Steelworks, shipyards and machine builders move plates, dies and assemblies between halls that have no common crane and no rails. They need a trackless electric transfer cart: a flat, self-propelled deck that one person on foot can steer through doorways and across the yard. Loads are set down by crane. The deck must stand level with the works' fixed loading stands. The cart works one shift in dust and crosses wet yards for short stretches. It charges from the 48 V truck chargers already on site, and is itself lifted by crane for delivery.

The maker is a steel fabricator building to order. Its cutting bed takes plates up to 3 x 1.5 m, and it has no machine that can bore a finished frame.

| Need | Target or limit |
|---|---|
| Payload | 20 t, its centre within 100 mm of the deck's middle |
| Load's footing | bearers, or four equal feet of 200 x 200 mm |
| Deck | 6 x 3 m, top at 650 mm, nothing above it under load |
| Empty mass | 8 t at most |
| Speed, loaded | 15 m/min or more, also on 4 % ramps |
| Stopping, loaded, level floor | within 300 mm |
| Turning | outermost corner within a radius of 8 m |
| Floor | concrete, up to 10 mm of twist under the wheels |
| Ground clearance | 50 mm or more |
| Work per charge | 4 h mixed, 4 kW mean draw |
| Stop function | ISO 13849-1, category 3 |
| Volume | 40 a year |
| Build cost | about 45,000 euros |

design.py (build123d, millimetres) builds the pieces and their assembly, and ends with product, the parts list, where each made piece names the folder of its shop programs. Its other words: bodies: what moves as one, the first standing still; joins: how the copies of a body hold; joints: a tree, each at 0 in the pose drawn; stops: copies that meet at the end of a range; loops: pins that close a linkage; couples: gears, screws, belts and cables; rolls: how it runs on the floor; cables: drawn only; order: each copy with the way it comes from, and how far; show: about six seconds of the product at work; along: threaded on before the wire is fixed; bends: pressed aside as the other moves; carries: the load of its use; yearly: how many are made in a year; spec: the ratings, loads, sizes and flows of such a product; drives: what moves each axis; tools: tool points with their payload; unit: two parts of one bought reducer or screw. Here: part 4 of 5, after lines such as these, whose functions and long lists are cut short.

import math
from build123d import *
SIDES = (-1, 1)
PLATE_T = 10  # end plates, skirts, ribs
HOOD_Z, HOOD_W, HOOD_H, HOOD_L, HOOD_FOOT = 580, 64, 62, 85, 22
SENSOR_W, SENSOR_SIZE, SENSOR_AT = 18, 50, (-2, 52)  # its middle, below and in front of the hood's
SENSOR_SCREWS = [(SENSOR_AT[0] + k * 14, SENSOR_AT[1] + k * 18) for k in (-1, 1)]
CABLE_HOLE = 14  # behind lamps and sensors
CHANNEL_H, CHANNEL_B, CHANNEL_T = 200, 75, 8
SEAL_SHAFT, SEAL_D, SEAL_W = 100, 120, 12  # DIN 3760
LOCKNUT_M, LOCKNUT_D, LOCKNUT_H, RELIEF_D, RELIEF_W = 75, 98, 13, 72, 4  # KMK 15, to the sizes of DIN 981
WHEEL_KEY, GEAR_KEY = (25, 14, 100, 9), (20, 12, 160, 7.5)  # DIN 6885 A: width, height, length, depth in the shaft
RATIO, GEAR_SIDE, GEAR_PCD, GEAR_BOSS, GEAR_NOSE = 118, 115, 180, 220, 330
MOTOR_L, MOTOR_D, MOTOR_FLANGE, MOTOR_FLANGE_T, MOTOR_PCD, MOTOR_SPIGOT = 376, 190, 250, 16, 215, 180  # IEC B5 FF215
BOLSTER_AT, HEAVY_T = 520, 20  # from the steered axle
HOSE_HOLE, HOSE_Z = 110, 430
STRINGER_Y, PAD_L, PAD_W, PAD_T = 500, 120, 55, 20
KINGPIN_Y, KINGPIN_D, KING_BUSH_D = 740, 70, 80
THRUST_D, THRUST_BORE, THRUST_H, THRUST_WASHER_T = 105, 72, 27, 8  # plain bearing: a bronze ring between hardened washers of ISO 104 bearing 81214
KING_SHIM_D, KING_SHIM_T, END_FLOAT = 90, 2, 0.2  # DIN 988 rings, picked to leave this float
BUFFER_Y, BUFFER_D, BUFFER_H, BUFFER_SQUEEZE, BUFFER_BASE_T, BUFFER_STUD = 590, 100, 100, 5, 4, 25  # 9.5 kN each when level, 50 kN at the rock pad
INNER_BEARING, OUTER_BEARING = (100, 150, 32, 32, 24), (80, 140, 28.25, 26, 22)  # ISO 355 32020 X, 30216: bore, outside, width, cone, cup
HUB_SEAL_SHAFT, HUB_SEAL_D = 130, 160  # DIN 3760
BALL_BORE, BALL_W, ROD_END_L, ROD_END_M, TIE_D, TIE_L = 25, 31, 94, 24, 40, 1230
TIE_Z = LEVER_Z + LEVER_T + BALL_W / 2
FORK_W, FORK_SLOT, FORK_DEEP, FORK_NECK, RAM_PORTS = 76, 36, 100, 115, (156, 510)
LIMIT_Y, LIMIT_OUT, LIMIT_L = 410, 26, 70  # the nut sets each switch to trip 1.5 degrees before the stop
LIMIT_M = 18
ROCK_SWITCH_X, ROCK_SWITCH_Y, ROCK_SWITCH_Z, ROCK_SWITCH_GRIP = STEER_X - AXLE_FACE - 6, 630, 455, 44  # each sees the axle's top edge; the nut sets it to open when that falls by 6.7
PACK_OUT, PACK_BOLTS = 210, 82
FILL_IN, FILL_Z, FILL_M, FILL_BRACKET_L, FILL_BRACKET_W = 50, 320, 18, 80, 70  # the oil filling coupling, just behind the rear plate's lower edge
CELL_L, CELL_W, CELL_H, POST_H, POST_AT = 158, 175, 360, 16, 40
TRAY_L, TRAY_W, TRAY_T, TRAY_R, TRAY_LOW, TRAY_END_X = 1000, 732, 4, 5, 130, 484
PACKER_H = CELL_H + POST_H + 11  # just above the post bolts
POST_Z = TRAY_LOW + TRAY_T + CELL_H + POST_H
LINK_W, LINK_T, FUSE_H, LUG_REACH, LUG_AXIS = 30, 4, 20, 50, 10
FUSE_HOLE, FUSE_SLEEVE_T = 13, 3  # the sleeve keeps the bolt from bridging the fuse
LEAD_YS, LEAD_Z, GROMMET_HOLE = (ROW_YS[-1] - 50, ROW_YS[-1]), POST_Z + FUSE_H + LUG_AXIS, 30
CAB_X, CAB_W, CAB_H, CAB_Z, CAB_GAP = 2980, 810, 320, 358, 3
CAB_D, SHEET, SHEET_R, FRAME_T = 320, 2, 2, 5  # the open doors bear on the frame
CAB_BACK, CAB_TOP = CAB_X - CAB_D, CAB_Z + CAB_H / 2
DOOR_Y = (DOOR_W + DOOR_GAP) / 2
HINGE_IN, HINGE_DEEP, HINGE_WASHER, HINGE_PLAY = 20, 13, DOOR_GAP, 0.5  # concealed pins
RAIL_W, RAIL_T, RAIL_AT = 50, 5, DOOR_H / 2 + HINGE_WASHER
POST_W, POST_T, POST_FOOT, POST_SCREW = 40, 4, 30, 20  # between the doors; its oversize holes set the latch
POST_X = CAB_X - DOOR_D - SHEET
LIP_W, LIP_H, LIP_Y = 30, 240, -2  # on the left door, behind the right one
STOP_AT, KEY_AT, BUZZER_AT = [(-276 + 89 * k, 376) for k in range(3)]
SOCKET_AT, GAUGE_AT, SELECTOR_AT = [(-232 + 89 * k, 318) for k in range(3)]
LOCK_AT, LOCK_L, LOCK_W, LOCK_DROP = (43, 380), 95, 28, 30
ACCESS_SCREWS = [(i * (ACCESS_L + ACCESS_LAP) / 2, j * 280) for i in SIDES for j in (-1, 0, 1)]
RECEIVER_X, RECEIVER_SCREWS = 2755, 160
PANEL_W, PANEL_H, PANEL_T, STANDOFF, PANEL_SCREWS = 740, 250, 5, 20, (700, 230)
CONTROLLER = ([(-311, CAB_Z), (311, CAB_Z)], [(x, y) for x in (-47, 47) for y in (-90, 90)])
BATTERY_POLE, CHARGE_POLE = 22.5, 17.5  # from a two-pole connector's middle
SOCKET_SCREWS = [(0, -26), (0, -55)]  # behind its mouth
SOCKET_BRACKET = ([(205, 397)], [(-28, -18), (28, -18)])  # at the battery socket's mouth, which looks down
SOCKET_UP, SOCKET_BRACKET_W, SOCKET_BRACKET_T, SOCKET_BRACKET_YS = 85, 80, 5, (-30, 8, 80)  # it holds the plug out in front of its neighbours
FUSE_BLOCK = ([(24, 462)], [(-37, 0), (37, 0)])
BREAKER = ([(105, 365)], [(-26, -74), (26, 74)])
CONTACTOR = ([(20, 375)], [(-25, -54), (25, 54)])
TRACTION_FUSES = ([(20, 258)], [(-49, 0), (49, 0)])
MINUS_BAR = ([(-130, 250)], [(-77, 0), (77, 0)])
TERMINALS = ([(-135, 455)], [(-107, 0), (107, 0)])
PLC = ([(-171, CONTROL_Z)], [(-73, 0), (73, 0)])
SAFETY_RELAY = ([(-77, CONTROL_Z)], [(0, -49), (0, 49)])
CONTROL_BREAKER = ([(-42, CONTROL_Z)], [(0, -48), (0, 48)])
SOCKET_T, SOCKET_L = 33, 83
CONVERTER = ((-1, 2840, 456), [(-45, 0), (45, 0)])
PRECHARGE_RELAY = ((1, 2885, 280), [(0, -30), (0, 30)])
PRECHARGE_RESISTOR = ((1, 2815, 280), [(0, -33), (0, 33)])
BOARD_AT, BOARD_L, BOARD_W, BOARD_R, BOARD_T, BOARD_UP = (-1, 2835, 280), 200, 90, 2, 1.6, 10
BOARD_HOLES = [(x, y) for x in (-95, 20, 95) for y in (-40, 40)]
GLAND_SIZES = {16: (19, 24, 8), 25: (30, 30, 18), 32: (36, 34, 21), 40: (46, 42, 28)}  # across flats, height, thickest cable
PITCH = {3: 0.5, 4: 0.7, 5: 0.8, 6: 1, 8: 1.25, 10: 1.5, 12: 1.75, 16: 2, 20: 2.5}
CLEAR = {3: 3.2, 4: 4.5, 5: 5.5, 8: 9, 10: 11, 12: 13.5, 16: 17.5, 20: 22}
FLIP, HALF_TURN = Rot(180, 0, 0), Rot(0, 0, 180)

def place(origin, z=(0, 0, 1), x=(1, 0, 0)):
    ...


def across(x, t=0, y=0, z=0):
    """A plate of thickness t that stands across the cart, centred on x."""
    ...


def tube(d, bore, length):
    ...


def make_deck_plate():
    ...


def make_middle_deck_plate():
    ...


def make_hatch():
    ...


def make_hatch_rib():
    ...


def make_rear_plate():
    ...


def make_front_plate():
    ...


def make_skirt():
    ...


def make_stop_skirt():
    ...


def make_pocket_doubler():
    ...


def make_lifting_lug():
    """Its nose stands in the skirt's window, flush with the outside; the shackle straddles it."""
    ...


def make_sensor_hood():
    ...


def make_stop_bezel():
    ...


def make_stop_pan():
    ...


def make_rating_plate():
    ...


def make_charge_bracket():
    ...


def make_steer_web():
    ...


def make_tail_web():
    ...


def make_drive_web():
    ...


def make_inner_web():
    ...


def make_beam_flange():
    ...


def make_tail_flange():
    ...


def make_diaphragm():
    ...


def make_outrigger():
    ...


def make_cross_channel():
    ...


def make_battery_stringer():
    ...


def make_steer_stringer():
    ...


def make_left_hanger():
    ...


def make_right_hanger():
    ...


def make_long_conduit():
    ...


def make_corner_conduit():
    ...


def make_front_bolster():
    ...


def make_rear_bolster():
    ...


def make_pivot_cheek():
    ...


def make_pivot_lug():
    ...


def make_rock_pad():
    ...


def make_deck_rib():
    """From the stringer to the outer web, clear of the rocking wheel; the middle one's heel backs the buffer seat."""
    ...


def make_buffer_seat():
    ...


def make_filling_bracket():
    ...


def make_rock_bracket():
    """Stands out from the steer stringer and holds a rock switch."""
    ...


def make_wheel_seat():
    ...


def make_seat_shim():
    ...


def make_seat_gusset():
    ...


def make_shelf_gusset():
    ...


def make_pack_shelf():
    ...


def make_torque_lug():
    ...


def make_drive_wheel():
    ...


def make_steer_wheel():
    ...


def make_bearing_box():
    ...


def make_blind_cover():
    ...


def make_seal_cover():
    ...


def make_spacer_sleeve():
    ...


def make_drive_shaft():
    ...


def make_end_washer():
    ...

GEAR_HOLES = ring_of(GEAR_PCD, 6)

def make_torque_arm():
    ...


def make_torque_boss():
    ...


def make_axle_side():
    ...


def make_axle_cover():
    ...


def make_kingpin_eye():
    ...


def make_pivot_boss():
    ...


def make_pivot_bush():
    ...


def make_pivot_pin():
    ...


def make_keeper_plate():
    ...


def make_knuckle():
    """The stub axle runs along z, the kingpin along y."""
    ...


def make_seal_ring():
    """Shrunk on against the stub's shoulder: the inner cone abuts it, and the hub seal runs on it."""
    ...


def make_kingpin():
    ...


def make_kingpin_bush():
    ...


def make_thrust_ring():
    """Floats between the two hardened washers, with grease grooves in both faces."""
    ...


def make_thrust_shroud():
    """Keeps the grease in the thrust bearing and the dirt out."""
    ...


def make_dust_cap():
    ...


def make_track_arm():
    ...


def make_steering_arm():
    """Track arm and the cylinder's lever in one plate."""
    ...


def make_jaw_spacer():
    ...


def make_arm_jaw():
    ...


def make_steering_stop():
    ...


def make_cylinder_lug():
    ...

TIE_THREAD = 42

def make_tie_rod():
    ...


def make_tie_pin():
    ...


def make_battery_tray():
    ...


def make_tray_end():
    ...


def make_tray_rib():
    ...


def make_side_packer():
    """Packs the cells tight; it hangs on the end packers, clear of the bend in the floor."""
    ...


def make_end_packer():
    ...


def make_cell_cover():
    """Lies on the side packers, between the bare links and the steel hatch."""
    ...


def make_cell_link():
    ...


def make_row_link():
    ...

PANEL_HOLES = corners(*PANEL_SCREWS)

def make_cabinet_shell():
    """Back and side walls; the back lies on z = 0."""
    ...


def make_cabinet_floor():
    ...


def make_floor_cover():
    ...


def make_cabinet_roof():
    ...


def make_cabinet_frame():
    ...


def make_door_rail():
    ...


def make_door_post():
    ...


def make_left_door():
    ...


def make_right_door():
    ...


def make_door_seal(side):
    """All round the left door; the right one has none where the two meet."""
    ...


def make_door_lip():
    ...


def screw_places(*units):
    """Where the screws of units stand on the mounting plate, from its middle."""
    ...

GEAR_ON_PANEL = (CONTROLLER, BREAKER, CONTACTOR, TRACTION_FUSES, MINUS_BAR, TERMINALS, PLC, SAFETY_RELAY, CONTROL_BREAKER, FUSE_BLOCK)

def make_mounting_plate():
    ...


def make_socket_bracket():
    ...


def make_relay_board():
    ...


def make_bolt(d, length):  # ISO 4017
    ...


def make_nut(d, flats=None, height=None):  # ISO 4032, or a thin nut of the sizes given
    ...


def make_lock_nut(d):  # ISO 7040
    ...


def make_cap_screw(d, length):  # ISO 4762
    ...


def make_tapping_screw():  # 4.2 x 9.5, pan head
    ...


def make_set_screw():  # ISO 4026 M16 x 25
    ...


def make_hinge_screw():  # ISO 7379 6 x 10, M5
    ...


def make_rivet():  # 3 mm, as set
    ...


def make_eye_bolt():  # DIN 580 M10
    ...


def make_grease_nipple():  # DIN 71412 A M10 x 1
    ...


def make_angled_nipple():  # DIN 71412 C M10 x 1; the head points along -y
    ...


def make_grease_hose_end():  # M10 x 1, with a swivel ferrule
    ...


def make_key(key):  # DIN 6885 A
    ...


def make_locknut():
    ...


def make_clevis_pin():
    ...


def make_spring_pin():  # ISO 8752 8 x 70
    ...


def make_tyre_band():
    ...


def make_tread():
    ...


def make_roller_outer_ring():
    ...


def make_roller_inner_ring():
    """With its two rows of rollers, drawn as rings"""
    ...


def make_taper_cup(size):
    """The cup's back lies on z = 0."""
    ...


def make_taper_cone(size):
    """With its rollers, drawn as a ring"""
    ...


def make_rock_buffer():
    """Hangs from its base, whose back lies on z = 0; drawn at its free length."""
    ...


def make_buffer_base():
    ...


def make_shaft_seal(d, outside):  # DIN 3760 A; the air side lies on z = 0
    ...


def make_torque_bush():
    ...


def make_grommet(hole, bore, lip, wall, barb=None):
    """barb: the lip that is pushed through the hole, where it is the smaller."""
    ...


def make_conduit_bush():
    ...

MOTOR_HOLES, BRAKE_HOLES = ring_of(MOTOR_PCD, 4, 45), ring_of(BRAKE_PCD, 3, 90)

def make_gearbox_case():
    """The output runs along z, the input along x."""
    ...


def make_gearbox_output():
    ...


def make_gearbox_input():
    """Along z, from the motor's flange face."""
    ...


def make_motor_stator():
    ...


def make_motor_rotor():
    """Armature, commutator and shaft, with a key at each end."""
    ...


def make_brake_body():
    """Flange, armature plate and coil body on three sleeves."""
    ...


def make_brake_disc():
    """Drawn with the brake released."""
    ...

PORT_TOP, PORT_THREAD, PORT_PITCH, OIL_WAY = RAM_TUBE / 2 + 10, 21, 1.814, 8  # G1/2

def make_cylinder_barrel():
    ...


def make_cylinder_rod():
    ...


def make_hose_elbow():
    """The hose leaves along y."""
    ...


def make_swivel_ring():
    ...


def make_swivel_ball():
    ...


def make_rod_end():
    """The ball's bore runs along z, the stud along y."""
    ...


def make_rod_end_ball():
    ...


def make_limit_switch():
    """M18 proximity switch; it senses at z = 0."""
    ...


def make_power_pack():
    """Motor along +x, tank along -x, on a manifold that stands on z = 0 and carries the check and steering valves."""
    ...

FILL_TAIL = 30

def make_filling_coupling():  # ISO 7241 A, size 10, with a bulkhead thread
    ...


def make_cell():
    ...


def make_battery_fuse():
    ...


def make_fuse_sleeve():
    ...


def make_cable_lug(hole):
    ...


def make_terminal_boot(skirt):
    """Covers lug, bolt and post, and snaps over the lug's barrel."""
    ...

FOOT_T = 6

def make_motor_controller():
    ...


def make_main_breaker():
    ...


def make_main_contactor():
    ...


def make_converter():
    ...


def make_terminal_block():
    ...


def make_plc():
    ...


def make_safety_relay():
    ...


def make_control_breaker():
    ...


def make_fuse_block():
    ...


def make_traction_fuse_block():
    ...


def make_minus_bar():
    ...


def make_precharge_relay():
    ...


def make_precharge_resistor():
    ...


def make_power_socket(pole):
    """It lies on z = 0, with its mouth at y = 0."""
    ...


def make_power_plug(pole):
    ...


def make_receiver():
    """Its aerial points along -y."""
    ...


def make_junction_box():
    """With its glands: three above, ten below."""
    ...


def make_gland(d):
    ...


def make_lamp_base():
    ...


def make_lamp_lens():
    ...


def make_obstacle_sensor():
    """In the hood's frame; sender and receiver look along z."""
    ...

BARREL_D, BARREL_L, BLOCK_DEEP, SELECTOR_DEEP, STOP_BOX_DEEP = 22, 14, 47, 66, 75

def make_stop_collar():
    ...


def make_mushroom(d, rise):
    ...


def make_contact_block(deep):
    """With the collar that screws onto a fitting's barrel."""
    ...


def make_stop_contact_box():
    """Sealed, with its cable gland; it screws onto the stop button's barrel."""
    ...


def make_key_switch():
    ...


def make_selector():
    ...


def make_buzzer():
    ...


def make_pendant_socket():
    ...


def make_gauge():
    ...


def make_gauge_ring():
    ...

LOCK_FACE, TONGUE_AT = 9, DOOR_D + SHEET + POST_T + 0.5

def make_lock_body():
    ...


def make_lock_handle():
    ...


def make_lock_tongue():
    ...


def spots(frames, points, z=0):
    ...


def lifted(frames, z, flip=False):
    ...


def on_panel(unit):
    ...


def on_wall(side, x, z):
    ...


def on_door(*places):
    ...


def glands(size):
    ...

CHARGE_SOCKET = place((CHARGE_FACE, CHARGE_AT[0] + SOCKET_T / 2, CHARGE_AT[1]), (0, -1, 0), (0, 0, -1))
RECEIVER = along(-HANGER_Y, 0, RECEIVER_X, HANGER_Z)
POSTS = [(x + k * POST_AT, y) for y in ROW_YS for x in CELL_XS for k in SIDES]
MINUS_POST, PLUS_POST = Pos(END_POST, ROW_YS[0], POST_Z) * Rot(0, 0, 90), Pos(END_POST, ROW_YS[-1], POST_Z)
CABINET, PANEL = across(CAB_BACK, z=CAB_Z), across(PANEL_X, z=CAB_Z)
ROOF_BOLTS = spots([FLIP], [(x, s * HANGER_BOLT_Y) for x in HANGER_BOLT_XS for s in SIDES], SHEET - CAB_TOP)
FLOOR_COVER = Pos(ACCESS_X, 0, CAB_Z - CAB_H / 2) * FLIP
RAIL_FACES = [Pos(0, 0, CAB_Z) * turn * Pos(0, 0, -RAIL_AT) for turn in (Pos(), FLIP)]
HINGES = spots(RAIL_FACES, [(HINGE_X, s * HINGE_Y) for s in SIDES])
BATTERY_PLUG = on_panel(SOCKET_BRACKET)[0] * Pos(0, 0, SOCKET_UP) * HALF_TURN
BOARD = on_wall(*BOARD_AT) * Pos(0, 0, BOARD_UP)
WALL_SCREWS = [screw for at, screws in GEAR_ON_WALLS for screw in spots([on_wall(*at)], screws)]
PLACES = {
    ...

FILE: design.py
    "Post bolt": spots([Pos()], POSTS[:-1], POST_Z + LINK_T),
    "Fuse bolt": lifted([PLUS_POST], FUSE_H + LINK_T + FUSE_SLEEVE_T),
    "Minus boot": [MINUS_POST],
    "Plus boot": lifted([PLUS_POST], FUSE_H),
    "Cell cover": [Pos(0, 0, TRAY_LOW + TRAY_T + PACKER_H)],
    # cabinet
    "Cabinet shell": [CABINET],
    "Cabinet floor": [Pos(CAB_BACK, 0, CAB_Z - CAB_H / 2)],
    "Floor cover": [FLOOR_COVER],
    "Floor cover screw": spots([FLOOR_COVER], ACCESS_SCREWS, SHEET),
    "Cabinet roof": [Pos(CAB_BACK, 0, CAB_TOP - SHEET)],
    "Cabinet frame": [across(CAB_X - FRAME_T, z=CAB_Z)],
    "Cabinet washer": ROOF_BOLTS,
    "Cabinet bolt, thread lock": lifted(ROOF_BOLTS, 1.6),
    "Door rail": spots(RAIL_FACES, [(CAB_X - FRAME_T, 0)], -RAIL_T),
    "Door post": [Pos(POST_X, 0, CAB_Z)],
    "Door post screw": spots(RAIL_FACES, [(POST_X - POST_SCREW, 0)], POST_T),
    "Hinge screw, thread lock": HINGES,
    "Hinge washer": HINGES[:2],
    "Hinge shim": HINGES[2:],
    "Left door": on_door((-DOOR_Y, CAB_Z)),
    "Right door": on_door((DOOR_Y, CAB_Z)),
    "Left door seal": on_door((-DOOR_Y, CAB_Z)),
    "Right door seal": on_door((DOOR_Y, CAB_Z)),
    "Door lip": [across(POST_X, 0, LIP_Y, CAB_Z)],
    "Lock body": on_door(LOCK_AT),
    "Lock handle": on_door(LOCK_AT),
    "Lock tongue": on_door(LOCK_AT),
    "Emergency stop collar": on_door(STOP_AT),
    "Emergency stop button": on_door(STOP_AT),
    "Key switch": on_door(KEY_AT),
    "Selector switch": on_door(SELECTOR_AT),
    "Buzzer": on_door(BUZZER_AT),
    "Pendant socket": on_door(SOCKET_AT),
    "Battery gauge": on_door(GAUGE_AT),
    "Gauge ring": lifted(on_door(GAUGE_AT), -SHEET, True),
    "Contact block": on_door(STOP_AT, KEY_AT),
    "Selector contact block": on_door(SELECTOR_AT),
    "Panel nut": lifted(on_door(BUZZER_AT, SOCKET_AT, LOCK_AT), -SHEET, True),
    "Plate standoff": spots([CABINET], PANEL_HOLES, SHEET),
    "Back screw": spots([CABINET * FLIP], PANEL_HOLES),
    "Mounting plate": lifted([PANEL], -PANEL_T),
    "Plate screw": spots([PANEL], PANEL_HOLES),
    "Motor controller": on_panel(CONTROLLER),
    "Main breaker": on_panel(BREAKER),
    "Main contactor": on_panel(CONTACTOR),
    "Traction fuse block": on_panel(TRACTION_FUSES),
    "Minus bar": on_panel(MINUS_BAR),
    "Converter": [on_wall(*CONVERTER[0])],
    "Precharge relay": [on_wall(*PRECHARGE_RELAY[0])],
    "Precharge resistor": [on_wall(*PRECHARGE_RESISTOR[0])],
    "Wall screw": lifted(WALL_SCREWS, FOOT_T),
    "Wall nut": lifted(WALL_SCREWS, -SHEET, True),
    "Terminal block": on_panel(TERMINALS),
    "Logic controller": on_panel(PLC),
    "Safety relay": on_panel(SAFETY_RELAY),

    "Control breaker": on_panel(CONTROL_BREAKER),
    "Fuse block": on_panel(FUSE_BLOCK),
    "Gear screw": spots([PANEL], screw_places(*GEAR_ON_PANEL), FOOT_T),
    "Socket bracket": on_panel(SOCKET_BRACKET),
    "Bracket screw": spots([PANEL], screw_places(SOCKET_BRACKET), SOCKET_BRACKET_T),
    "Battery socket": [BATTERY_PLUG],
    "Battery plug": [BATTERY_PLUG],
    "Socket screw": spots([BATTERY_PLUG, CHARGE_SOCKET], SOCKET_SCREWS, SOCKET_T),
    "Board standoff": spots([BOARD], BOARD_HOLES, -BOARD_UP),
    "Standoff screw": lifted(spots([BOARD], BOARD_HOLES), -BOARD_UP - SHEET, True),
    "Relay board": [BOARD],
    "Board screw": spots([BOARD], BOARD_HOLES, BOARD_T),
    "Radio receiver": [RECEIVER],
    "Receiver screw": spots([RECEIVER], [(k * RECEIVER_SCREWS / 2, 0) for k in SIDES], FOOT_T),
    **{f"Gland M{d}": glands(d) for d in GLAND_SIZES},
    **{f"Gland nut M{d}": lifted(glands(d), -SHEET, True) for d in GLAND_SIZES},
}


def placed(name, piece):
    return [at * piece for at in PLACES[name]]


if __name__ == "__main__":
    assembly = Compound(children=[
        *placed("Middle deck plate", make_middle_deck_plate()),  # Middle deck plate
        *placed("Deck plate", make_deck_plate()),  # Deck plate
        *placed("Hatch", make_hatch()),  # Hatch
        *placed("Hatch rib", make_hatch_rib()),  # Hatch rib
        *placed("Eye bolt", make_eye_bolt()),  # Eye bolt
        *placed("Front plate", make_front_plate()),  # Front plate
        *placed("Rear plate", make_rear_plate()),  # Rear plate
        *placed("Skirt", make_skirt()),  # Skirt
        *placed("Stop skirt", make_stop_skirt()),  # Stop skirt
        *placed("Pocket doubler", make_pocket_doubler()),  # Pocket doubler
        *placed("Lifting lug", make_lifting_lug()),  # Lifting lug
        *placed("Lamp base", make_lamp_base()),  # Lamp base
        *placed("Lamp lens", make_lamp_lens()),  # Lamp lens
        *placed("Lamp screw", make_cap_screw(4, 16)),  # Lamp screw
        *placed("Sensor grommet", make_grommet(CABLE_HOLE, 6, 17, PLATE_T, 15)),  # Sensor grommet
        *placed("Sensor hood", make_sensor_hood()),  # Sensor hood
        *placed("Hood screw", make_cap_screw(5, 10)),  # Hood screw
        *placed("Obstacle sensor", make_obstacle_sensor()),  # Obstacle sensor
        *placed("Sensor screw", make_cap_screw(4, 16)),  # Sensor screw
        *placed("Stop bezel", make_stop_bezel()),  # Stop bezel
        *placed("Stop pan", make_stop_pan()),  # Stop pan
        *placed("Bezel screw", make_cap_screw(5, 10)),  # Bezel screw
        *placed("Side stop collar", make_stop_collar()),  # Side stop collar
        *placed("Side stop button", make_mushroom(40, 35)),  # Side stop button
        *placed("Stop contact box", make_stop_contact_box()),  # Stop contact box
        *placed("Rating plate", make_rating_plate()),  # Rating plate
        *placed("Rivet", make_rivet()),  # Rivet
        *placed("Charge bracket", make_charge_bracket()),  # Charge bracket
        *placed("Charging socket", make_power_socket(CHARGE_POLE)),  # Charging socket
        *placed("Drive web", make_drive_web()),  # Drive web
        *placed("Steer web", make_steer_web()),  # Steer web
        *placed("Tail web", make_tail_web()),  # Tail web
        *placed("Inner web", make_inner_web()),  # Inner web
        *placed("Beam flange", make_beam_flange()),  # Beam flange
        *placed("Tail flange", make_tail_flange()),  # Tail flange
        *placed("Diaphragm", make_diaphragm()),  # Diaphragm
        *placed("Outrigger", make_outrigger()),  # Outrigger
        *placed("Cross channel", make_cross_channel()),  # Cross channel
        *placed("Grommet", make_grommet(GROMMET_HOLE, 20, 34, CHANNEL_T)),  # Grommet
        *placed("Hose grommet", make_grommet(HOSE_HOLE, 96, 126, HEAVY_T)),  # Hose grommet
        *placed("Bolster grommet", make_grommet(LIMIT_M, 7, 20.5, HEAVY_T)),  # Bolster grommet
        *placed("Battery stringer", make_battery_stringer()),  # Battery stringer
        *placed("Steer stringer", make_steer_stringer()),  # Steer stringer
        *placed("Rock pad", make_rock_pad()),  # Rock pad
        *placed("Deck rib", make_deck_rib()),  # Deck rib
        *placed("Buffer seat", make_buffer_seat()),  # Buffer seat
        *placed("Buffer base", make_buffer_base()),  # Buffer base
        *placed("Rock buffer", make_rock_buffer()),  # Rock buffer
        *placed("Front bolster", make_front_bolster()),  # Front bolster
        *placed("Rear bolster", make_rear_bolster()),  # Rear bolster
        *placed("Pivot cheek", make_pivot_cheek()),  # Pivot cheek
        *placed("Pivot lug", make_pivot_lug()),  # Pivot lug
        *placed("Left hanger", make_left_hanger()),  # Left hanger
        *placed("Right hanger", make_right_hanger()),  # Right hanger
        *placed("Long conduit", make_long_conduit()),  # Long conduit
        *placed("Corner conduit", make_corner_conduit()),  # Corner conduit
        *placed("Conduit bush", make_conduit_bush()),  # Conduit bush
        *placed("Wheel seat", make_wheel_seat()),  # Wheel seat
        *placed("Seat gusset", make_seat_gusset()),  # Seat gusset
        *placed("Torque lug", make_torque_lug()),  # Torque lug
        *placed("Pack shelf", make_pack_shelf()),  # Pack shelf
        *placed("Shelf gusset", make_shelf_gusset()),  # Shelf gusset
        *placed("Filling bracket", make_filling_bracket()),  # Filling bracket
        *placed("Rock bracket", make_rock_bracket()),  # Rock bracket
        *placed("Filling coupling", make_filling_coupling()),  # Filling coupling
        *placed("Filling coupling nut", make_nut(FILL_M, 24, 6)),  # Filling coupling nut
        *placed("Tyre band", make_tyre_band()),  # Tyre band
        *placed("Tyre tread", make_tread()),  # Tyre tread
        *placed("Drive wheel", make_drive_wheel()),  # Drive wheel
        *placed("Drive shaft", make_drive_shaft()),  # Drive shaft
        *placed("Wheel key", make_key(WHEEL_KEY)),  # Wheel key
        *placed("Gearbox key", make_key(GEAR_KEY)),  # Gearbox key
        *placed("Outer sleeve", make_spacer_sleeve()),  # Outer sleeve
        *placed("Inner sleeve", make_spacer_sleeve()),  # Inner sleeve
        *placed("Bearing box", make_bearing_box()),  # Bearing box
        *placed("Roller bearing outer ring", make_roller_outer_ring()),  # Roller bearing outer ring
        *placed("Roller bearing inner ring", make_roller_inner_ring()),  # Roller bearing inner ring
        *placed("Box nipple", make_grease_nipple()),  # Box nipple
        *placed("Blind cover", make_blind_cover()),  # Blind cover
        *placed("Blind cover bolt", make_bolt(10, 35)),  # Blind cover bolt
        *placed("Seal cover", make_seal_cover()),  # Seal cover
        *placed("Seal cover bolt", make_bolt(10, 35)),  # Seal cover bolt
        *placed("Shaft seal", make_shaft_seal(SEAL_SHAFT, SEAL_D)),  # Shaft seal
        *placed("Shaft locknut", make_locknut()),  # Shaft locknut
        *placed("Seat shim", make_seat_shim()),  # Seat shim
        *placed("Seat bolt", make_bolt(20, 70)),  # Seat bolt
        *placed("Seat nut, thread lock", make_nut(20)),  # Seat nut, thread lock
        *placed("Gearbox case", make_gearbox_case()),  # Gearbox case
        *placed("Gearbox output", make_gearbox_output()),  # Gearbox output
        *placed("Gearbox input", make_gearbox_input()),  # Gearbox input
        *placed("End washer", make_end_washer()),  # End washer
        *placed("End bolt, thread lock", make_bolt(20, 50)),  # End bolt, thread lock
        *placed("Torque arm", make_torque_arm()),  # Torque arm
        *placed("Torque arm bolt, thread lock", make_bolt(16, 40)),  # Torque arm bolt, thread lock
        *placed("Torque boss", make_torque_boss()),  # Torque boss
        *placed("Torque bush", make_torque_bush()),  # Torque bush
        *placed("Torque washer", tube(37, 21, 3)),  # Torque washer
        *placed("Torque bolt", make_bolt(20, 130)),  # Torque bolt
        *placed("Torque nut", make_lock_nut(20)),  # Torque nut
        *placed("Motor stator", make_motor_stator()),  # Motor stator
        *placed("Motor rotor", make_motor_rotor()),  # Motor rotor
        *placed("Motor bolt", make_bolt(12, 35)),  # Motor bolt
        *placed("Brake body", make_brake_body()),  # Brake body
        *placed("Brake disc", make_brake_disc()),  # Brake disc
        *placed("Brake screw", make_cap_screw(8, 90)),  # Brake screw
        *placed("Axle side", make_axle_side()),  # Axle side
        *placed("Axle cover", make_axle_cover()),  # Axle cover
        *placed("Kingpin eye", make_kingpin_eye()),  # Kingpin eye
        *placed("Kingpin bush", make_kingpin_bush()),  # Kingpin bush
        *placed("Dust cap", make_dust_cap()),  # Dust cap
        *placed("Dust cap bolt, thread lock", make_bolt(8, 20)),  # Dust cap bolt, thread lock
        *placed("Kingpin nipple", make_angled_nipple()),  # Kingpin nipple
        *placed("Kingpin hose end", make_grease_hose_end()),  # Kingpin hose end
        *placed("Thrust nipple", make_grease_nipple()),  # Thrust nipple
        *placed("Pivot boss", make_pivot_boss()),  # Pivot boss
        *placed("Pivot bush", make_pivot_bush()),  # Pivot bush
        *placed("Pivot pin", make_pivot_pin()),  # Pivot pin
        *placed("Pivot hose end", make_grease_hose_end()),  # Pivot hose end
        *placed("Pivot nipple", make_grease_nipple()),  # Pivot nipple
        *placed("Web hose end", make_grease_hose_end()),  # Web hose end
        *placed("Keeper plate", make_keeper_plate()),  # Keeper plate
        *placed("Keeper bolt, thread lock", make_bolt(12, 35)),  # Keeper bolt, thread lock
        *placed("Steering stop", make_steering_stop()),  # Steering stop
        *placed("Cylinder lug", make_cylinder_lug()),  # Cylinder lug
        *placed("Limit switch", make_limit_switch()),  # Limit switch
        *placed("Limit switch nut", make_nut(LIMIT_M, 24, 4)),  # Limit switch nut
        *placed("Switch grommet", make_grommet(LIMIT_M, 7, 20.5, HEAVY_T)),  # Switch grommet
        *placed("Rock switch", make_limit_switch()),  # Rock switch
        *placed("Rock switch nut", make_nut(LIMIT_M, 24, 4)),  # Rock switch nut
        *placed("Knuckle", make_knuckle()),  # Knuckle
        *placed("Seal ring", make_seal_ring()),  # Seal ring
        *placed("Kingpin", make_kingpin()),  # Kingpin
        *placed("Kingpin set screw, thread lock", make_set_screw()),  # Kingpin set screw, thread lock
        *placed("Thrust bearing race", tube(THRUST_D, KINGPIN_D, THRUST_WASHER_T)),  # Thrust bearing race
        *placed("Thrust ring", make_thrust_ring()),  # Thrust ring
        *placed("Thrust bearing washer", tube(THRUST_D, THRUST_BORE, THRUST_WASHER_T)),  # Thrust bearing washer
        *placed("Thrust shroud", make_thrust_shroud()),  # Thrust shroud
        *placed("Kingpin shim", tube(KING_SHIM_D, KINGPIN_D + 0.2, KING_SHIM_T)),  # Kingpin shim
        *placed("Track arm", make_track_arm()),  # Track arm
        *placed("Steering arm", make_steering_arm()),  # Steering arm
        *placed("Jaw spacer", make_jaw_spacer()),  # Jaw spacer
        *placed("Arm jaw", make_arm_jaw()),  # Arm jaw
        *placed("Steer wheel", make_steer_wheel()),  # Steer wheel
        *placed("Inner bearing cup", make_taper_cup(INNER_BEARING)),  # Inner bearing cup
        *placed("Inner bearing cone", make_taper_cone(INNER_BEARING)),  # Inner bearing cone
        *placed("Outer bearing cup", make_taper_cup(OUTER_BEARING)),  # Outer bearing cup
        *placed("Outer bearing cone", make_taper_cone(OUTER_BEARING)),  # Outer bearing cone
        *placed("Hub seal", make_shaft_seal(HUB_SEAL_SHAFT, HUB_SEAL_D)),  # Hub seal
        *placed("Stub locknut", make_locknut()),  # Stub locknut
        *placed("Hub cap", make_blind_cover()),  # Hub cap
        *placed("Hub cap bolt, thread lock", make_bolt(10, 35)),  # Hub cap bolt, thread lock
        *placed("Tie rod", make_tie_rod()),  # Tie rod
        *placed("Rod end", make_rod_end()),  # Rod end
        *placed("Rod end ball", make_rod_end_ball()),  # Rod end ball
        *placed("Jam nut", make_nut(24, 36, 12)),  # Jam nut
        *placed("Tie pin", make_tie_pin()),  # Tie pin
        *placed("Tie pin washer", tube(37, 21, 3)),  # Tie pin washer
        *placed("Tie pin nut", make_lock_nut(20)),  # Tie pin nut
        *placed("Cylinder barrel", make_cylinder_barrel()),  # Cylinder barrel
        *placed("Cylinder rod", make_cylinder_rod()),  # Cylinder rod
        *placed("Spherical bearing ring", make_swivel_ring()),  # Spherical bearing ring
        *placed("Spherical bearing ball", make_swivel_ball()),  # Spherical bearing ball
        *placed("Hose elbow", make_hose_elbow()),  # Hose elbow
        *placed("Clevis pin", make_clevis_pin()),  # Clevis pin
        *placed("Spring pin", make_spring_pin()),  # Spring pin
        *placed("Power pack", make_power_pack()),  # Power pack
        *placed("Pack bolt, thread lock", make_bolt(10, 25)),  # Pack bolt, thread lock
        *placed("Junction box", make_junction_box()),  # Junction box
        *placed("Junction screw", make_cap_screw(5, 16)),  # Junction screw
        *placed("Battery tray", make_battery_tray()),  # Battery tray
        *placed("Tray end", make_tray_end()),  # Tray end
        *placed("Tray rib", make_tray_rib()),  # Tray rib
        *placed("Tray bolt", make_bolt(12, 30)),  # Tray bolt
        *placed("Tray nut", make_lock_nut(12)),  # Tray nut
        *placed("Battery cell", make_cell()),  # Battery cell
        *placed("Side packer", make_side_packer()),  # Side packer
        *placed("End packer", make_end_packer()),  # End packer
        *placed("Cell link", make_cell_link()),  # Cell link
        *placed("Row link", make_row_link()),  # Row link
        *placed("Battery fuse", make_battery_fuse()),  # Battery fuse
        *placed("Minus lug", make_cable_lug(CLEAR[10])),  # Minus lug
        *placed("Plus lug", make_cable_lug(FUSE_HOLE)),  # Plus lug
        *placed("Fuse sleeve", make_fuse_sleeve()),  # Fuse sleeve
        *placed("Post bolt", make_bolt(10, 20)),  # Post bolt
        *placed("Fuse bolt", make_bolt(10, 45)),  # Fuse bolt
        *placed("Minus boot", make_terminal_boot(POST_H)),  # Minus boot
        *placed("Plus boot", make_terminal_boot(POST_H + FUSE_H)),  # Plus boot
        *placed("Cell cover", make_cell_cover()),  # Cell cover
        *placed("Cabinet shell", make_cabinet_shell()),  # Cabinet shell
        *placed("Cabinet floor", make_cabinet_floor()),  # Cabinet floor
        *placed("Floor cover", make_floor_cover()),  # Floor cover
        *placed("Floor cover screw", make_tapping_screw()),  # Floor cover screw
        *placed("Cabinet roof", make_cabinet_roof()),  # Cabinet roof
        *placed("Cabinet frame", make_cabinet_frame()),  # Cabinet frame
        *placed("Cabinet washer", tube(16, 8.4, 1.6)),  # Cabinet washer
        *placed("Cabinet bolt, thread lock", make_bolt(8, 16)),  # Cabinet bolt, thread lock
        *placed("Door rail", make_door_rail()),  # Door rail
        *placed("Door post", make_door_post()),  # Door post
        *placed("Door post screw", make_cap_screw(5, 10)),  # Door post screw
        *placed("Hinge screw, thread lock", make_hinge_screw()),  # Hinge screw, thread lock
        *placed("Hinge washer", tube(10, 6.4, HINGE_WASHER)),  # Hinge washer
        *placed("Hinge shim", tube(10, 6.4, HINGE_WASHER - HINGE_PLAY)),  # Hinge shim
        *placed("Left door", make_left_door()),  # Left door
        *placed("Right door", make_right_door()),  # Right door
        *placed("Left door seal", make_door_seal(-1)),  # Left door seal
        *placed("Right door seal", make_door_seal(1)),  # Right door seal
        *placed("Door lip", make_door_lip()),  # Door lip
        *placed("Lock body", make_lock_body()),  # Lock body
        *placed("Lock handle", make_lock_handle()),  # Lock handle
        *placed("Lock tongue", make_lock_tongue()),  # Lock tongue
        *placed("Emergency stop collar", make_stop_collar()),  # Emergency stop collar
        *placed("Emergency stop button", make_mushroom(60, 38)),  # Emergency stop button
        *placed("Key switch", make_key_switch()),  # Key switch
        *placed("Selector switch", make_selector()),  # Selector switch
        *placed("Buzzer", make_buzzer()),  # Buzzer
        *placed("Pendant socket", make_pendant_socket()),  # Pendant socket
        *placed("Battery gauge", make_gauge()),  # Battery gauge
        *placed("Gauge ring", make_gauge_ring()),  # Gauge ring
        *placed("Contact block", make_contact_block(BLOCK_DEEP)),  # Contact block
        *placed("Selector contact block", make_contact_block(SELECTOR_DEEP)),  # Selector contact block
        *placed("Panel nut", make_nut(BARREL_D, 27, 4)),  # Panel nut
        *placed("Plate standoff", make_nut(5, 8, STANDOFF)),  # Plate standoff
        *placed("Back screw", make_cap_screw(5, 10)),  # Back screw
        *placed("Mounting plate", make_mounting_plate()),  # Mounting plate
        *placed("Plate screw", make_cap_screw(5, 12)),  # Plate screw
        *placed("Motor controller", make_motor_controller()),  # Motor controller
        *placed("Main breaker", make_main_breaker()),  # Main breaker
        *placed("Main contactor", make_main_contactor()),  # Main contactor
        *placed("Traction fuse block", make_traction_fuse_block()),  # Traction fuse block
        *placed("Minus bar", make_minus_bar()),  # Minus bar
        *placed("Converter", make_converter()),  # Converter
        *placed("Precharge relay", make_precharge_relay()),  # Precharge relay
        *placed("Precharge resistor", make_precharge_resistor()),  # Precharge resistor
        *placed("Wall screw", make_cap_screw(5, 16)),  # Wall screw
        *placed("Wall nut", make_lock_nut(5)),  # Wall nut
        *placed("Terminal block", make_terminal_block()),  # Terminal block
        *placed("Logic controller", make_plc()),  # Logic controller
        *placed("Safety relay", make_safety_relay()),  # Safety relay
        *placed("Control breaker", make_control_breaker()),  # Control breaker
        *placed("Fuse block", make_fuse_block()),  # Fuse block
        *placed("Gear screw", make_cap_screw(5, 12)),  # Gear screw
        *placed("Socket bracket", make_socket_bracket()),  # Socket bracket
        *placed("Bracket screw", make_cap_screw(5, 12)),  # Bracket screw
        *placed("Battery socket", make_power_socket(BATTERY_POLE)),  # Battery socket
        *placed("Battery plug", make_power_plug(BATTERY_POLE)),  # Battery plug
        *placed("Socket screw", make_cap_screw(5, 40)),  # Socket screw
        *placed("Board standoff", make_nut(3, 5.5, BOARD_UP)),  # Board standoff
        *placed("Standoff screw", make_cap_screw(3, 6)),  # Standoff screw
        *placed("Relay board", make_relay_board()),  # Relay board
        *placed("Board screw", make_cap_screw(3, 6)),  # Board screw
        *placed("Radio receiver", make_receiver()),  # Radio receiver
        *placed("Receiver screw", make_cap_screw(5, 12)),  # Receiver screw
        *placed("Gland M16", make_gland(16)),  # Gland M16
        *placed("Gland M25", make_gland(25)),  # Gland M25
        *placed("Gland M32", make_gland(32)),  # Gland M32
        *placed("Gland M40", make_gland(40)),  # Gland M40
        *placed("Gland nut M16", make_nut(16, 22, 5)),  # Gland nut M16
        *placed("Gland nut M25", make_nut(25, 32, 6)),  # Gland nut M25
        *placed("Gland nut M32", make_nut(32, 41, 7)),  # Gland nut M32
        *placed("Gland nut M40", make_nut(40, 50, 7)),  # Gland nut M40
    ])


# ================================================================ the product
def copies(*names, side=0, end=0, near=None):
    """Names of copies: all, those on one side (y) or end (x) of the cart, or the one nearest to a point."""
    found = {f"{name}-{k}": at.position for name in names for k, at in enumerate(PLACES[name], 1)}
    if near:
        return [min(found, key=lambda copy: (found[copy] - Vector(near)).length)]
    return [copy for copy, at in found.items() if at.Y * side >= 0 and at.X * end >= 0]


def nth(name, *numbers):
    return [f"{name}-{k}" for k in numbers]


def place_of(copy):
    name, number = copy.rsplit("-", 1)
    return PLACES[name][int(number) - 1]


def xyz(vector):
    return [round(value, 4) for value in Vector(vector)]


# ---------------------------------------------------------------- pieces
YELLOW, BLUE, LIGHT_BLUE, BLACK, DARK_RED = "#f5b80a paint", "#2a4fa8 paint", "#3f86d2 paint", "#1c1c1e paint", "#7a1e16 paint"
S235, S355, ALLOY, COLD_ROLLED = "mild steel S235", "structural steel S355", "alloy steel 42CrMo4", "steel DC01"


def made(material, finish, *names, folder=None):
    return {name: {"folder": folder or name.lower().replace(" ", "_"), "material": material, "finish": finish} for name in names}


def standard(size, *names):
    return {name: {"bought": size} for name in names}


def bought(what, parts, threads=None):
    """A unit as sold; parts: its pieces with material, finish and grams."""
    entries = {name: {"bought": what, "material": material, "finish": finish, "grams": grams} for name, (material, finish, grams) in parts.items()}
    if threads:
        entries[next(iter(parts))]["threads"] = threads
    return entries


def thread(d, length, at=Pos(), pitch=None, male=False):
    """A thread that runs down from a place."""
    return {"male": male, "d": d, "pitch": pitch or PITCH[d], "from": xyz(at.position), "to": xyz((at * Pos(0, 0, -length)).position)}


def thin_nut(name, what, d, pitch, height, material, finish, grams):
    return bought(what, {name: (material, finish, grams)}, [thread(d, height, FLIP, pitch)])


def electric(name, what, finish, grams, threads=None):
    return bought(what, {name: ("PA6-GF30", finish, grams)}, threads)


STEEL, ZINC, BEARING_STEEL = "steel C45", "zinc steel", "bearing steel 100Cr6"
BARREL = [thread(BARREL_D, BARREL_L, pitch=1.5, male=True)]
COLLAR = [thread(BARREL_D, BARREL_L - 1, Pos(0, 0, -SHEET), 1.5)]
PIECES = {
    **made(S235, YELLOW, "Middle deck plate", "Deck plate", "Hatch", "Hatch rib", "Front plate", "Rear plate", "Skirt", "Stop skirt", "Pocket doubler",
           "Lifting lug", "Charge bracket", "Drive web", "Steer web", "Tail web", "Inner web", "Beam flange", "Tail flange", "Diaphragm", "Outrigger",
           "Cross channel", "Battery stringer", "Steer stringer", "Rock pad", "Front bolster", "Rear bolster", "Pivot cheek", "Left hanger",
           "Right hanger", "Long conduit", "Corner conduit", "Seat gusset", "Torque lug", "Pack shelf", "Shelf gusset", "Deck rib", "Buffer seat", "Filling bracket", "Rock bracket"),
    **made(S355, YELLOW, "Pivot lug", "Wheel seat"),
    **made(S355, BLACK, "Bearing box", "Torque arm", "Torque boss", "Axle side", "Axle cover", "Kingpin eye", "Pivot boss", "Steering stop", "Cylinder lug",
           "Knuckle", "Track arm", "Steering arm", "Jaw spacer", "Arm jaw", "Tie rod"),
    **made(S235, BLACK, "Seal cover", "Blind cover", "Battery tray", "Tray end", "Tray rib", "Dust cap"),
    **made(S235, BLACK, "Hub cap", folder="blind_cover"),
    **made(S235, ZINC, "End washer", "Keeper plate", "Thrust shroud", "Mounting plate", "Socket bracket"),
    **made(COLD_ROLLED, ZINC, "Seat shim"),
    **made(ALLOY, "steel", "Drive shaft", "Pivot pin", "Kingpin", "Tie pin"),
    **made(STEEL, "steel", "Outer sleeve", "Inner sleeve", folder="spacer_sleeve"),
    **made(STEEL, "steel", "Seal ring"),
    **made("ductile iron", DARK_RED, "Drive wheel", "Steer wheel"),
    **made("phosphor bronze", "bronze", "Pivot bush", "Kingpin bush", "Thrust ring"),
    **made("copper", "tin", "Cell link", "Row link"),
    **made(COLD_ROLLED, BLUE, "Cabinet shell", "Cabinet floor", "Floor cover", "Cabinet roof", "Left door", "Right door", "Door lip"),
    **made(S235, BLUE, "Cabinet frame", "Door rail", "Door post"),
    **made(COLD_ROLLED, LIGHT_BLUE, "Sensor hood", "Stop bezel", "Stop pan"),
    **made("PP", "light grey plastic", "Cell cover", "Side packer", "End packer"),
    **made("aluminium 5052-H32", BLACK, "Rating plate"),
    **made("FR4", "green plastic", "Relay board"),

    **standard("ISO4762 M3x6", "Board screw", "Standoff screw"),
    **standard("ISO4762 M4x16", "Lamp screw", "Sensor screw"),
    **standard("ISO4762 M5x10", "Hood screw", "Bezel screw", "Door post screw", "Back screw"),
    **standard("ISO4762 M5x12", "Receiver screw", "Plate screw", "Gear screw", "Bracket screw"),
    **standard("ISO4762 M5x16", "Junction screw", "Wall screw"),
    **standard("ISO4762 M5x40", "Socket screw"),
    **standard("ISO4762 M8x90", "Brake screw"),
    **standard("ISO4017 M8x16", "Cabinet bolt, thread lock"),
    **standard("ISO4017 M8x20", "Dust cap bolt, thread lock"),
    **standard("ISO4017 M10x20", "Post bolt"),
    **standard("ISO4017 M10x25", "Pack bolt, thread lock"),
    **standard("ISO4017 M10x35", "Blind cover bolt", "Seal cover bolt", "Hub cap bolt, thread lock"),
    **standard("ISO4017 M10x45", "Fuse bolt"),
    **standard("ISO4017 M12x30", "Tray bolt"),
    **standard("ISO4017 M12x35", "Motor bolt", "Keeper bolt, thread lock"),
    **standard("ISO4017 M16x40", "Torque arm bolt, thread lock"),
    **standard("ISO4017 M20x50", "End bolt, thread lock"),
    **standard("ISO4017 M20x70", "Seat bolt"),
    **standard("ISO4017 M20x130", "Torque bolt"),
    **standard("ISO4026 M16x25", "Kingpin set screw, thread lock"),
    **standard("ISO4032 M20", "Seat nut, thread lock"),
    **standard("ISO7040 M5", "Wall nut"),
    **standard("ISO7040 M12", "Tray nut"),
    **standard("ISO7040 M20", "Tie pin nut", "Torque nut"),
    **standard("ISO4035 M24x2", "Jam nut"),
    **standard("ISO7089 M8", "Cabinet washer"),
    **standard("ISO7089 M20", "Tie pin washer", "Torque washer"),
    **bought("nylon spacer washer 6.4 x 10 x 4", {"Hinge washer": ("PA6", "white plastic", 0.2)}),
    **bought("nylon spacer washer 6.4 x 10 x 3.5", {"Hinge shim": ("PA6", "white plastic", 0.2)}),
    **bought("shim washer DIN 988 70 x 90 x 2", {"Kingpin shim": (COLD_ROLLED, "steel", 39)}),
    **bought("eye bolt DIN580 M10, 230 kg", {"Eye bolt": (STEEL, YELLOW, 93)}, [thread(10, 17, male=True)]),
    **standard("RIVET 3x11", "Rivet"),
    **standard("TAPPING 4.2x9.5", "Floor cover screw"),
    **bought("shoulder screw 6 x 10, M5, ISO 7379, 12.9", {"Hinge screw, thread lock": (ALLOY, "blackened steel", 6)}, [thread(5, 9.5, male=True)]),
    **bought("hexagon standoff M5 x 20, tapped through", {"Plate standoff": (STEEL, ZINC, 6)}, [thread(5, STANDOFF, FLIP)]),
    **bought("hexagon standoff M3 x 10, tapped through", {"Board standoff": ("brass C360", "brass", 2)}, [thread(3, BOARD_UP, FLIP)]),
    **{name: entry for name in ("Box nipple", "Pivot nipple", "Thrust nipple")
       for entry in bought("cone-head grease nipple M10 x 1, DIN 71412", {name: (STEEL, ZINC, 7)}, [thread(10, 5.5, pitch=1, male=True)]).values()},
    **{name: entry for name in ("Kingpin hose end", "Pivot hose end", "Web hose end")
       for entry in bought("straight swivel end M10 x 1 for DN4 grease hose, 400 bar", {name: (STEEL, ZINC, 25)}, [thread(10, 5.5, pitch=1, male=True)]).values()},
    **bought("angled cone-head grease nipple M10 x 1, DIN 71412", {"Kingpin nipple": (STEEL, ZINC, 14)}, [thread(10, 5.5, pitch=1, male=True)]),
    **bought("parallel key DIN6885 A 25 x 14 x 100", {"Wheel key": (STEEL, "steel", 260)}),
    **bought("parallel key DIN6885 A 20 x 12 x 160", {"Gearbox key": (STEEL, "steel", 293)}),
    **thin_nut("Shaft locknut", "self-locking bearing nut KMK 15, M75 x 2", LOCKNUT_M, 2, LOCKNUT_H, STEEL, "steel", 300),
    **thin_nut("Stub locknut", "self-locking bearing nut KMK 15, M75 x 2", LOCKNUT_M, 2, LOCKNUT_H, STEEL, "steel", 300),
    **thin_nut("Limit switch nut", "panel nut M18 x 1", LIMIT_M, 1, 4, "brass C360", "nickel", 8),
    **thin_nut("Rock switch nut", "panel nut M18 x 1", LIMIT_M, 1, 4, "brass C360", "nickel", 8),
    **thin_nut("Panel nut", "panel nut M22 x 1.5", BARREL_D, 1.5, 4, "brass C360", "nickel", 8),
    **thin_nut("Gauge ring", "ring nut M52 x 1.5 for a 52 mm gauge", 52, 1.5, 10, "PA6", "black plastic", 10),
    **bought("hardened clevis pin 35 x 85, with head and cross hole", {"Clevis pin": (STEEL, ZINC, 745)}),
    **bought("slotted spring pin 8 x 70, ISO 8752", {"Spring pin": ("spring steel", "blackened steel", 16)}),

    **bought("press-on polyurethane tyre 500 x 200 for a 420 rim, free bore 419.8, 95 Shore A, 80 kN",
             {"Tyre band": (S235, "steel", 32200), "Tyre tread": ("TPU", "#6e2a1e plastic", 9200)}),
    **bought("spherical roller bearing 22216, 80 x 140 x 33", {"Roller bearing outer ring": (BEARING_STEEL, "steel", 720), "Roller bearing inner ring": (BEARING_STEEL, "steel", 1380)}),
    **bought("taper roller bearing 32020 X, 100 x 150 x 32", {"Inner bearing cup": (BEARING_STEEL, "steel", 600), "Inner bearing cone": (BEARING_STEEL, "steel", 1300)}),
    **bought("taper roller bearing 30216, 80 x 140 x 28.25", {"Outer bearing cup": (BEARING_STEEL, "steel", 530), "Outer bearing cone": (BEARING_STEEL, "steel", 1070)}),
    **bought("hardened and ground shaft washer WS 81214, 70 x 105 x 8", {"Thrust bearing race": (BEARING_STEEL, "steel", 300)}),
    **bought("hardened and ground housing washer GS 81214, 72 x 105 x 8", {"Thrust bearing washer": (BEARING_STEEL, "steel", 290)}),
    **bought("polyurethane buffer 100 x 100, 90 Shore A, 1.9 kN/mm, 30 mm stroke, on a steel base with stud M12",
             {"Buffer base": (S235, ZINC, 270), "Rock buffer": ("TPU", "#6e2a1e plastic", 900)}, [thread(12, BUFFER_STUD, FLIP, male=True)]),
    **bought("rotary shaft seal 100 x 120 x 12, type A, nbr", {"Shaft seal": ("rubber NBR", "black rubber", 91)}),
    **bought("rotary shaft seal 130 x 160 x 12, type A, nbr", {"Hub seal": ("rubber NBR", "black rubber", 170)}),
    **bought("rubber-metal bush 20 x 45 x 70, 22 kN", {"Torque bush": (S235, "black rubber", 340)}),
    **bought("rubber grommet 30 x 20 for an 8 mm wall", {"Grommet": ("rubber EPDM", "black rubber", 7)}),
    **bought("rubber grommet 14 x 6 for a 10 mm wall", {"Sensor grommet": ("rubber EPDM", "black rubber", 2)}),
    **bought("rubber edge grommet 110 x 96 for a 20 mm wall", {"Hose grommet": ("rubber EPDM", "black rubber", 90)}),
    **bought("rubber sleeve grommet 18 x 7 for a 20 mm wall", {"Switch grommet": ("rubber EPDM", "black rubber", 7)}),
    **bought("rubber sleeve grommet 18 x 7 for a 20 mm wall", {"Bolster grommet": ("rubber EPDM", "black rubber", 7)}),
    **bought("push-in end bush for 1 inch conduit", {"Conduit bush": ("PP", "black plastic", 4)}),
    **bought("self-adhesive EPDM foam sealing strip 6 x 5.5, 1310 long", {"Left door seal": ("foam", "black rubber", 8)}),
    **bought("self-adhesive EPDM foam sealing strip 6 x 5.5, 1030 long", {"Right door seal": ("foam", "black rubber", 6)}),
    **bought("bevel-helical gearbox, ratio 118, 5000 N m, hollow shaft 70, flange FF215",
             {"Gearbox case": ("cast iron", "#4a5a68 paint", 104000), "Gearbox output": (ALLOY, "steel", 29000), "Gearbox input": (ALLOY, "steel", 2900)},
             [thread(16, 30, at) for at in spots([Pos(), FLIP], GEAR_HOLES, GEAR_SIDE)] + [thread(12, 24, at) for at in spots([across(GEAR_NOSE)], MOTOR_HOLES)]),
    **bought("DC traction motor 48 V 4.5 kW 1500 rpm, 29 N m, with speed encoder and suppressor",
             {"Motor stator": (S235, "#2b2d30 paint", 43000), "Motor rotor": ("electrical steel M400-50A", "steel", 19000)},
             [thread(8, 18, at) for at in spots([Pos()], BRAKE_HOLES, MOTOR_L)]),
    **bought("spring-applied brake 60 N m, 24 V 50 W, bore 30, 165 x 77.3, flange, with varistor", {"Brake body": (S235, ZINC, 6960), "Brake disc": ("aluminium 6061-T6", "dark grey paint", 578)}),
    **bought("hydraulic cylinder 80/40 x 300, deep fork ends, 35 mm pins, 180 bar", {"Cylinder barrel": (S355, BLACK, 13800), "Cylinder rod": (STEEL, "chrome", 8900)},
             [thread(PORT_THREAD, 12, Pos(x, 0, PORT_TOP), PORT_PITCH) for x in RAM_PORTS]),
    **bought("hydraulic hose elbow G1/2, DN8", {"Hose elbow": (STEEL, ZINC, 150)}, [thread(PORT_THREAD, 10, pitch=PORT_PITCH, male=True)]),
    **bought("self-sealing hydraulic quick coupling ISO 7241 A, size 10, male, bulkhead M18 x 1.5", {"Filling coupling": (STEEL, ZINC, 160)},
             [thread(FILL_M, FILL_TAIL, pitch=1.5, male=True)]),
    **thin_nut("Filling coupling nut", "bulkhead nut M18 x 1.5", FILL_M, 1.5, 6, STEEL, ZINC, 11),
    **bought("spherical plain bearing GE 35, 35 x 55 x 35, PTFE lined, 110 kN",
             {"Spherical bearing ring": (BEARING_STEEL, "steel", 115), "Spherical bearing ball": (BEARING_STEEL, "chrome", 140)}),
    **bought("rod end bearing ISO 12240-4, male M24 x 2, bore 25, 68 kN", {"Rod end": (STEEL, ZINC, 481), "Rod end ball": (BEARING_STEEL, "chrome", 169)},
             [thread(ROD_END_M, 57, place((0, ROD_END_L, 0), (0, 1, 0)), 2, True)]),
    **bought("hydraulic power pack 48 V 3.3 kW, 160 bar, 10.5 l/min, with 24 V 4/3 valve, double pilot check valve, port reliefs, return filter and level switch",
             {"Power pack": ("aluminium 6061-T6", "#2b2d30 paint", 30000)}, [thread(10, 20, at) for at in spots([FLIP], [(0, k * PACK_BOLTS / 2) for k in SIDES])]),

    **bought("valve-regulated lead-acid traction cell 2 V 440 Ah, one of 24 in series", {"Battery cell": ("PP", "#d8d4c8 plastic", 26000)},
             [thread(10, 20, Pos(k * POST_AT, 0, CELL_H + POST_H)) for k in SIDES]),

    **bought("battery terminal fuse 500 A 58 V, M10", {"Battery fuse": ("copper", "black plastic", 90)}),
    **bought("insulating bolt sleeve with collar, M10 x 20", {"Fuse sleeve": ("phenolic laminate", "#6a3a1c plastic", 3)}),
    **bought("crimp cable lug 120 mm2, M10", {"Minus lug": ("copper", "tin", 45)}),
    **bought("crimp cable lug 120 mm2, M12", {"Plus lug": ("copper", "tin", 45)}),
    **bought("insulating boot for a battery terminal, 120 mm2", {"Minus boot": ("rubber EPDM", "black rubber", 35)}),
    **bought("insulating boot for a fused battery terminal, 120 mm2", {"Plus boot": ("rubber EPDM", "#b01818 plastic", 48)}),
    **bought("inductive limit switch M18 x 1, 24 V, 12 mm", {"Limit switch": ("brass C360", "nickel", 70)}, [thread(LIMIT_M, LIMIT_L - 8, pitch=1, male=True)]),
    **bought("inductive limit switch M18 x 1, 24 V, 12 mm", {"Rock switch": ("brass C360", "nickel", 70)}, [thread(LIMIT_M, LIMIT_L - 8, pitch=1, male=True)]),
    **bought("flashing warning lamp 24 V 3 W, IP65", {"Lamp base": ("PC", "#e6e6e0 plastic", 70), "Lamp lens": ("PC", "#c4161c plastic", 60)}),
    **electric("Obstacle sensor", "photoelectric obstacle sensor 24 V, 0.3 to 3 m, IP66", "#2b2d30 plastic", 90,
               [thread(4, SENSOR_W, at) for at in spots([across(HOOD_W / 2 - SHEET)], SENSOR_SCREWS)]),
    **bought("emergency stop button 22 mm, 40 mm head, twist release", {"Side stop collar": ("zinc", "chrome", 35), "Side stop button": ("PA6", "#d01c1c plastic", 15)}, BARREL),
    **bought("emergency stop button 22 mm, 60 mm head, twist release", {"Emergency stop collar": ("zinc", "chrome", 35), "Emergency stop button": ("PA6", "#d01c1c plastic", 25)}, BARREL),
    **electric("Contact block", "contact block 2-pole 10 A, with M22 collar", "#2b2d30 plastic", 45, COLLAR),
    **electric("Selector contact block", "contact block 3-pole changeover 10 A, with M22 collar", "#2b2d30 plastic", 80, COLLAR),
    **electric("Stop contact box", "enclosed contact block IP67, 2 break contacts 10 A, with M22 collar and cable gland", "#e0c020 plastic", 95, COLLAR),
    **electric("Key switch", "key switch 22 mm, off, on and sprung start", "chrome", 60, BARREL),
    **electric("Selector switch", "selector switch 22 mm, pendant or radio", "black plastic", 30, BARREL),
    **electric("Buzzer", "flashing buzzer 22 mm, 24 V 1 W", "#d01c1c plastic", 25, BARREL),
    **electric("Pendant socket", "circular panel socket 22 mm, 10-pole", "#3a3a3c plastic", 45, BARREL),
    **electric("Battery gauge", "battery gauge 52 mm, 48 V", "black plastic", 80, [thread(52, 45, pitch=1.5, male=True)]),
    **bought("cabinet lock with swing handle, 22 mm, quarter turn", {"Lock body": ("zinc", "chrome", 150), "Lock handle": ("zinc", "chrome", 60), "Lock tongue": (S235, ZINC, 28)},
             [thread(BARREL_D, TONGUE_AT, pitch=1.5, male=True)]),
    **electric("Motor controller", "DC motor controller 48 V 275 A, reversing", "#2b2d30 plastic", 1900),
    **electric("Main breaker", "DC circuit breaker 60 V 500 A", "#e6e6e0 plastic", 1700),
    **electric("Main contactor", "DC contactor 48 V 500 A, 24 V coil with suppressor, mirror contact", "black plastic", 1500),
    **electric("Converter", "DC-DC converter 48 V to 24 V 10 A", "aluminium", 300),
    **electric("Terminal block", "double-deck terminal block 64-way, 4 mm2", "#8c8c88 plastic", 620),
    **electric("Logic controller", "programmable controller 24 V, 24 inputs, 16 outputs", "#5a6068 plastic", 600),
    **electric("Safety relay", "two-channel safety relay 24 V, 3 force-guided contacts 6 A, monitored reset", "#e0c020 plastic", 200),
    **electric("Control breaker", "miniature circuit breaker 2-pole 60 V 10 A", "#e6e6e0 plastic", 220),
    **electric("Fuse block", "covered fuse block 58 V, 80 A and 100 A with separate feeds, with minus bar", "black plastic", 160),
    **electric("Traction fuse block", "covered fuse block with common feed and two class T fuses 150 A, 160 V DC, 20 kA", "black plastic", 350),
    **electric("Minus bar", "insulated busbar 500 A, five studs", "black plastic", 300),
    **electric("Precharge relay", "power relay 60 V DC 20 A, 24 V 1 W coil with suppressor, flange mount", "black plastic", 60),
    **bought("wirewound resistor 10 ohm 50 W, aluminium housed", {"Precharge resistor": ("aluminium 6063-T6", "aluminium", 55)}),
    **bought("battery connector pair 500 A, 2-pole, with pull handle", {"Battery socket": ("PC", "#8c8c88 plastic", 450), "Battery plug": ("PC", "#8c8c88 plastic", 510)}),
    **electric("Charging socket", "charging connector 350 A, 2-pole, with pilot contact", "#2b2d30 plastic", 330),
    **electric("Radio receiver", "radio receiver 24 V, 8 channels, with two stop relays and aerial", "#e0a020 plastic", 550),
    **electric("Junction box", "junction box IP65 with 24 terminals and 13 glands", "#b4b4b0 plastic", 600),
}
PIECES["Axle side"]["threads"] = [thread(LIMIT_M, HEAVY_T, Pos(s * LIMIT_Y, TIE_Z, HEAVY_T), 1) for s in SIDES]
PIECES["Rock bracket"]["threads"] = [thread(LIMIT_M, PLATE_T, Pos(ROCK_SWITCH_Y - STRINGER_Y, 0, PLATE_T), 1)]
PIECES["Tie rod"]["threads"] = [thread(ROD_END_M, TIE_THREAD, at, 2) for at in lifted([Pos(), FLIP], TIE_L / 2)]
for d, (_, _, cable_d), nut_h in zip(GLAND_SIZES, GLAND_SIZES.values(), (5, 6, 7, 7)):
    PIECES.update(bought(f"cable gland M{d} x 1.5, cable to {cable_d} mm, nylon, IP68", {f"Gland M{d}": ("PA6", "black plastic", d)}, [thread(d, 9, pitch=1.5, male=True)]))
    PIECES.update(thin_nut(f"Gland nut M{d}", f"gland locknut M{d} x 1.5, nylon", d, 1.5, nut_h, "PA6", "black plastic", d // 5))


# ---------------------------------------------------------------- what moves as one
def tyre(number):
    return nth("Tyre band", number) + nth("Tyre tread", number)


HANDS = {-1: "left", 1: "right"}
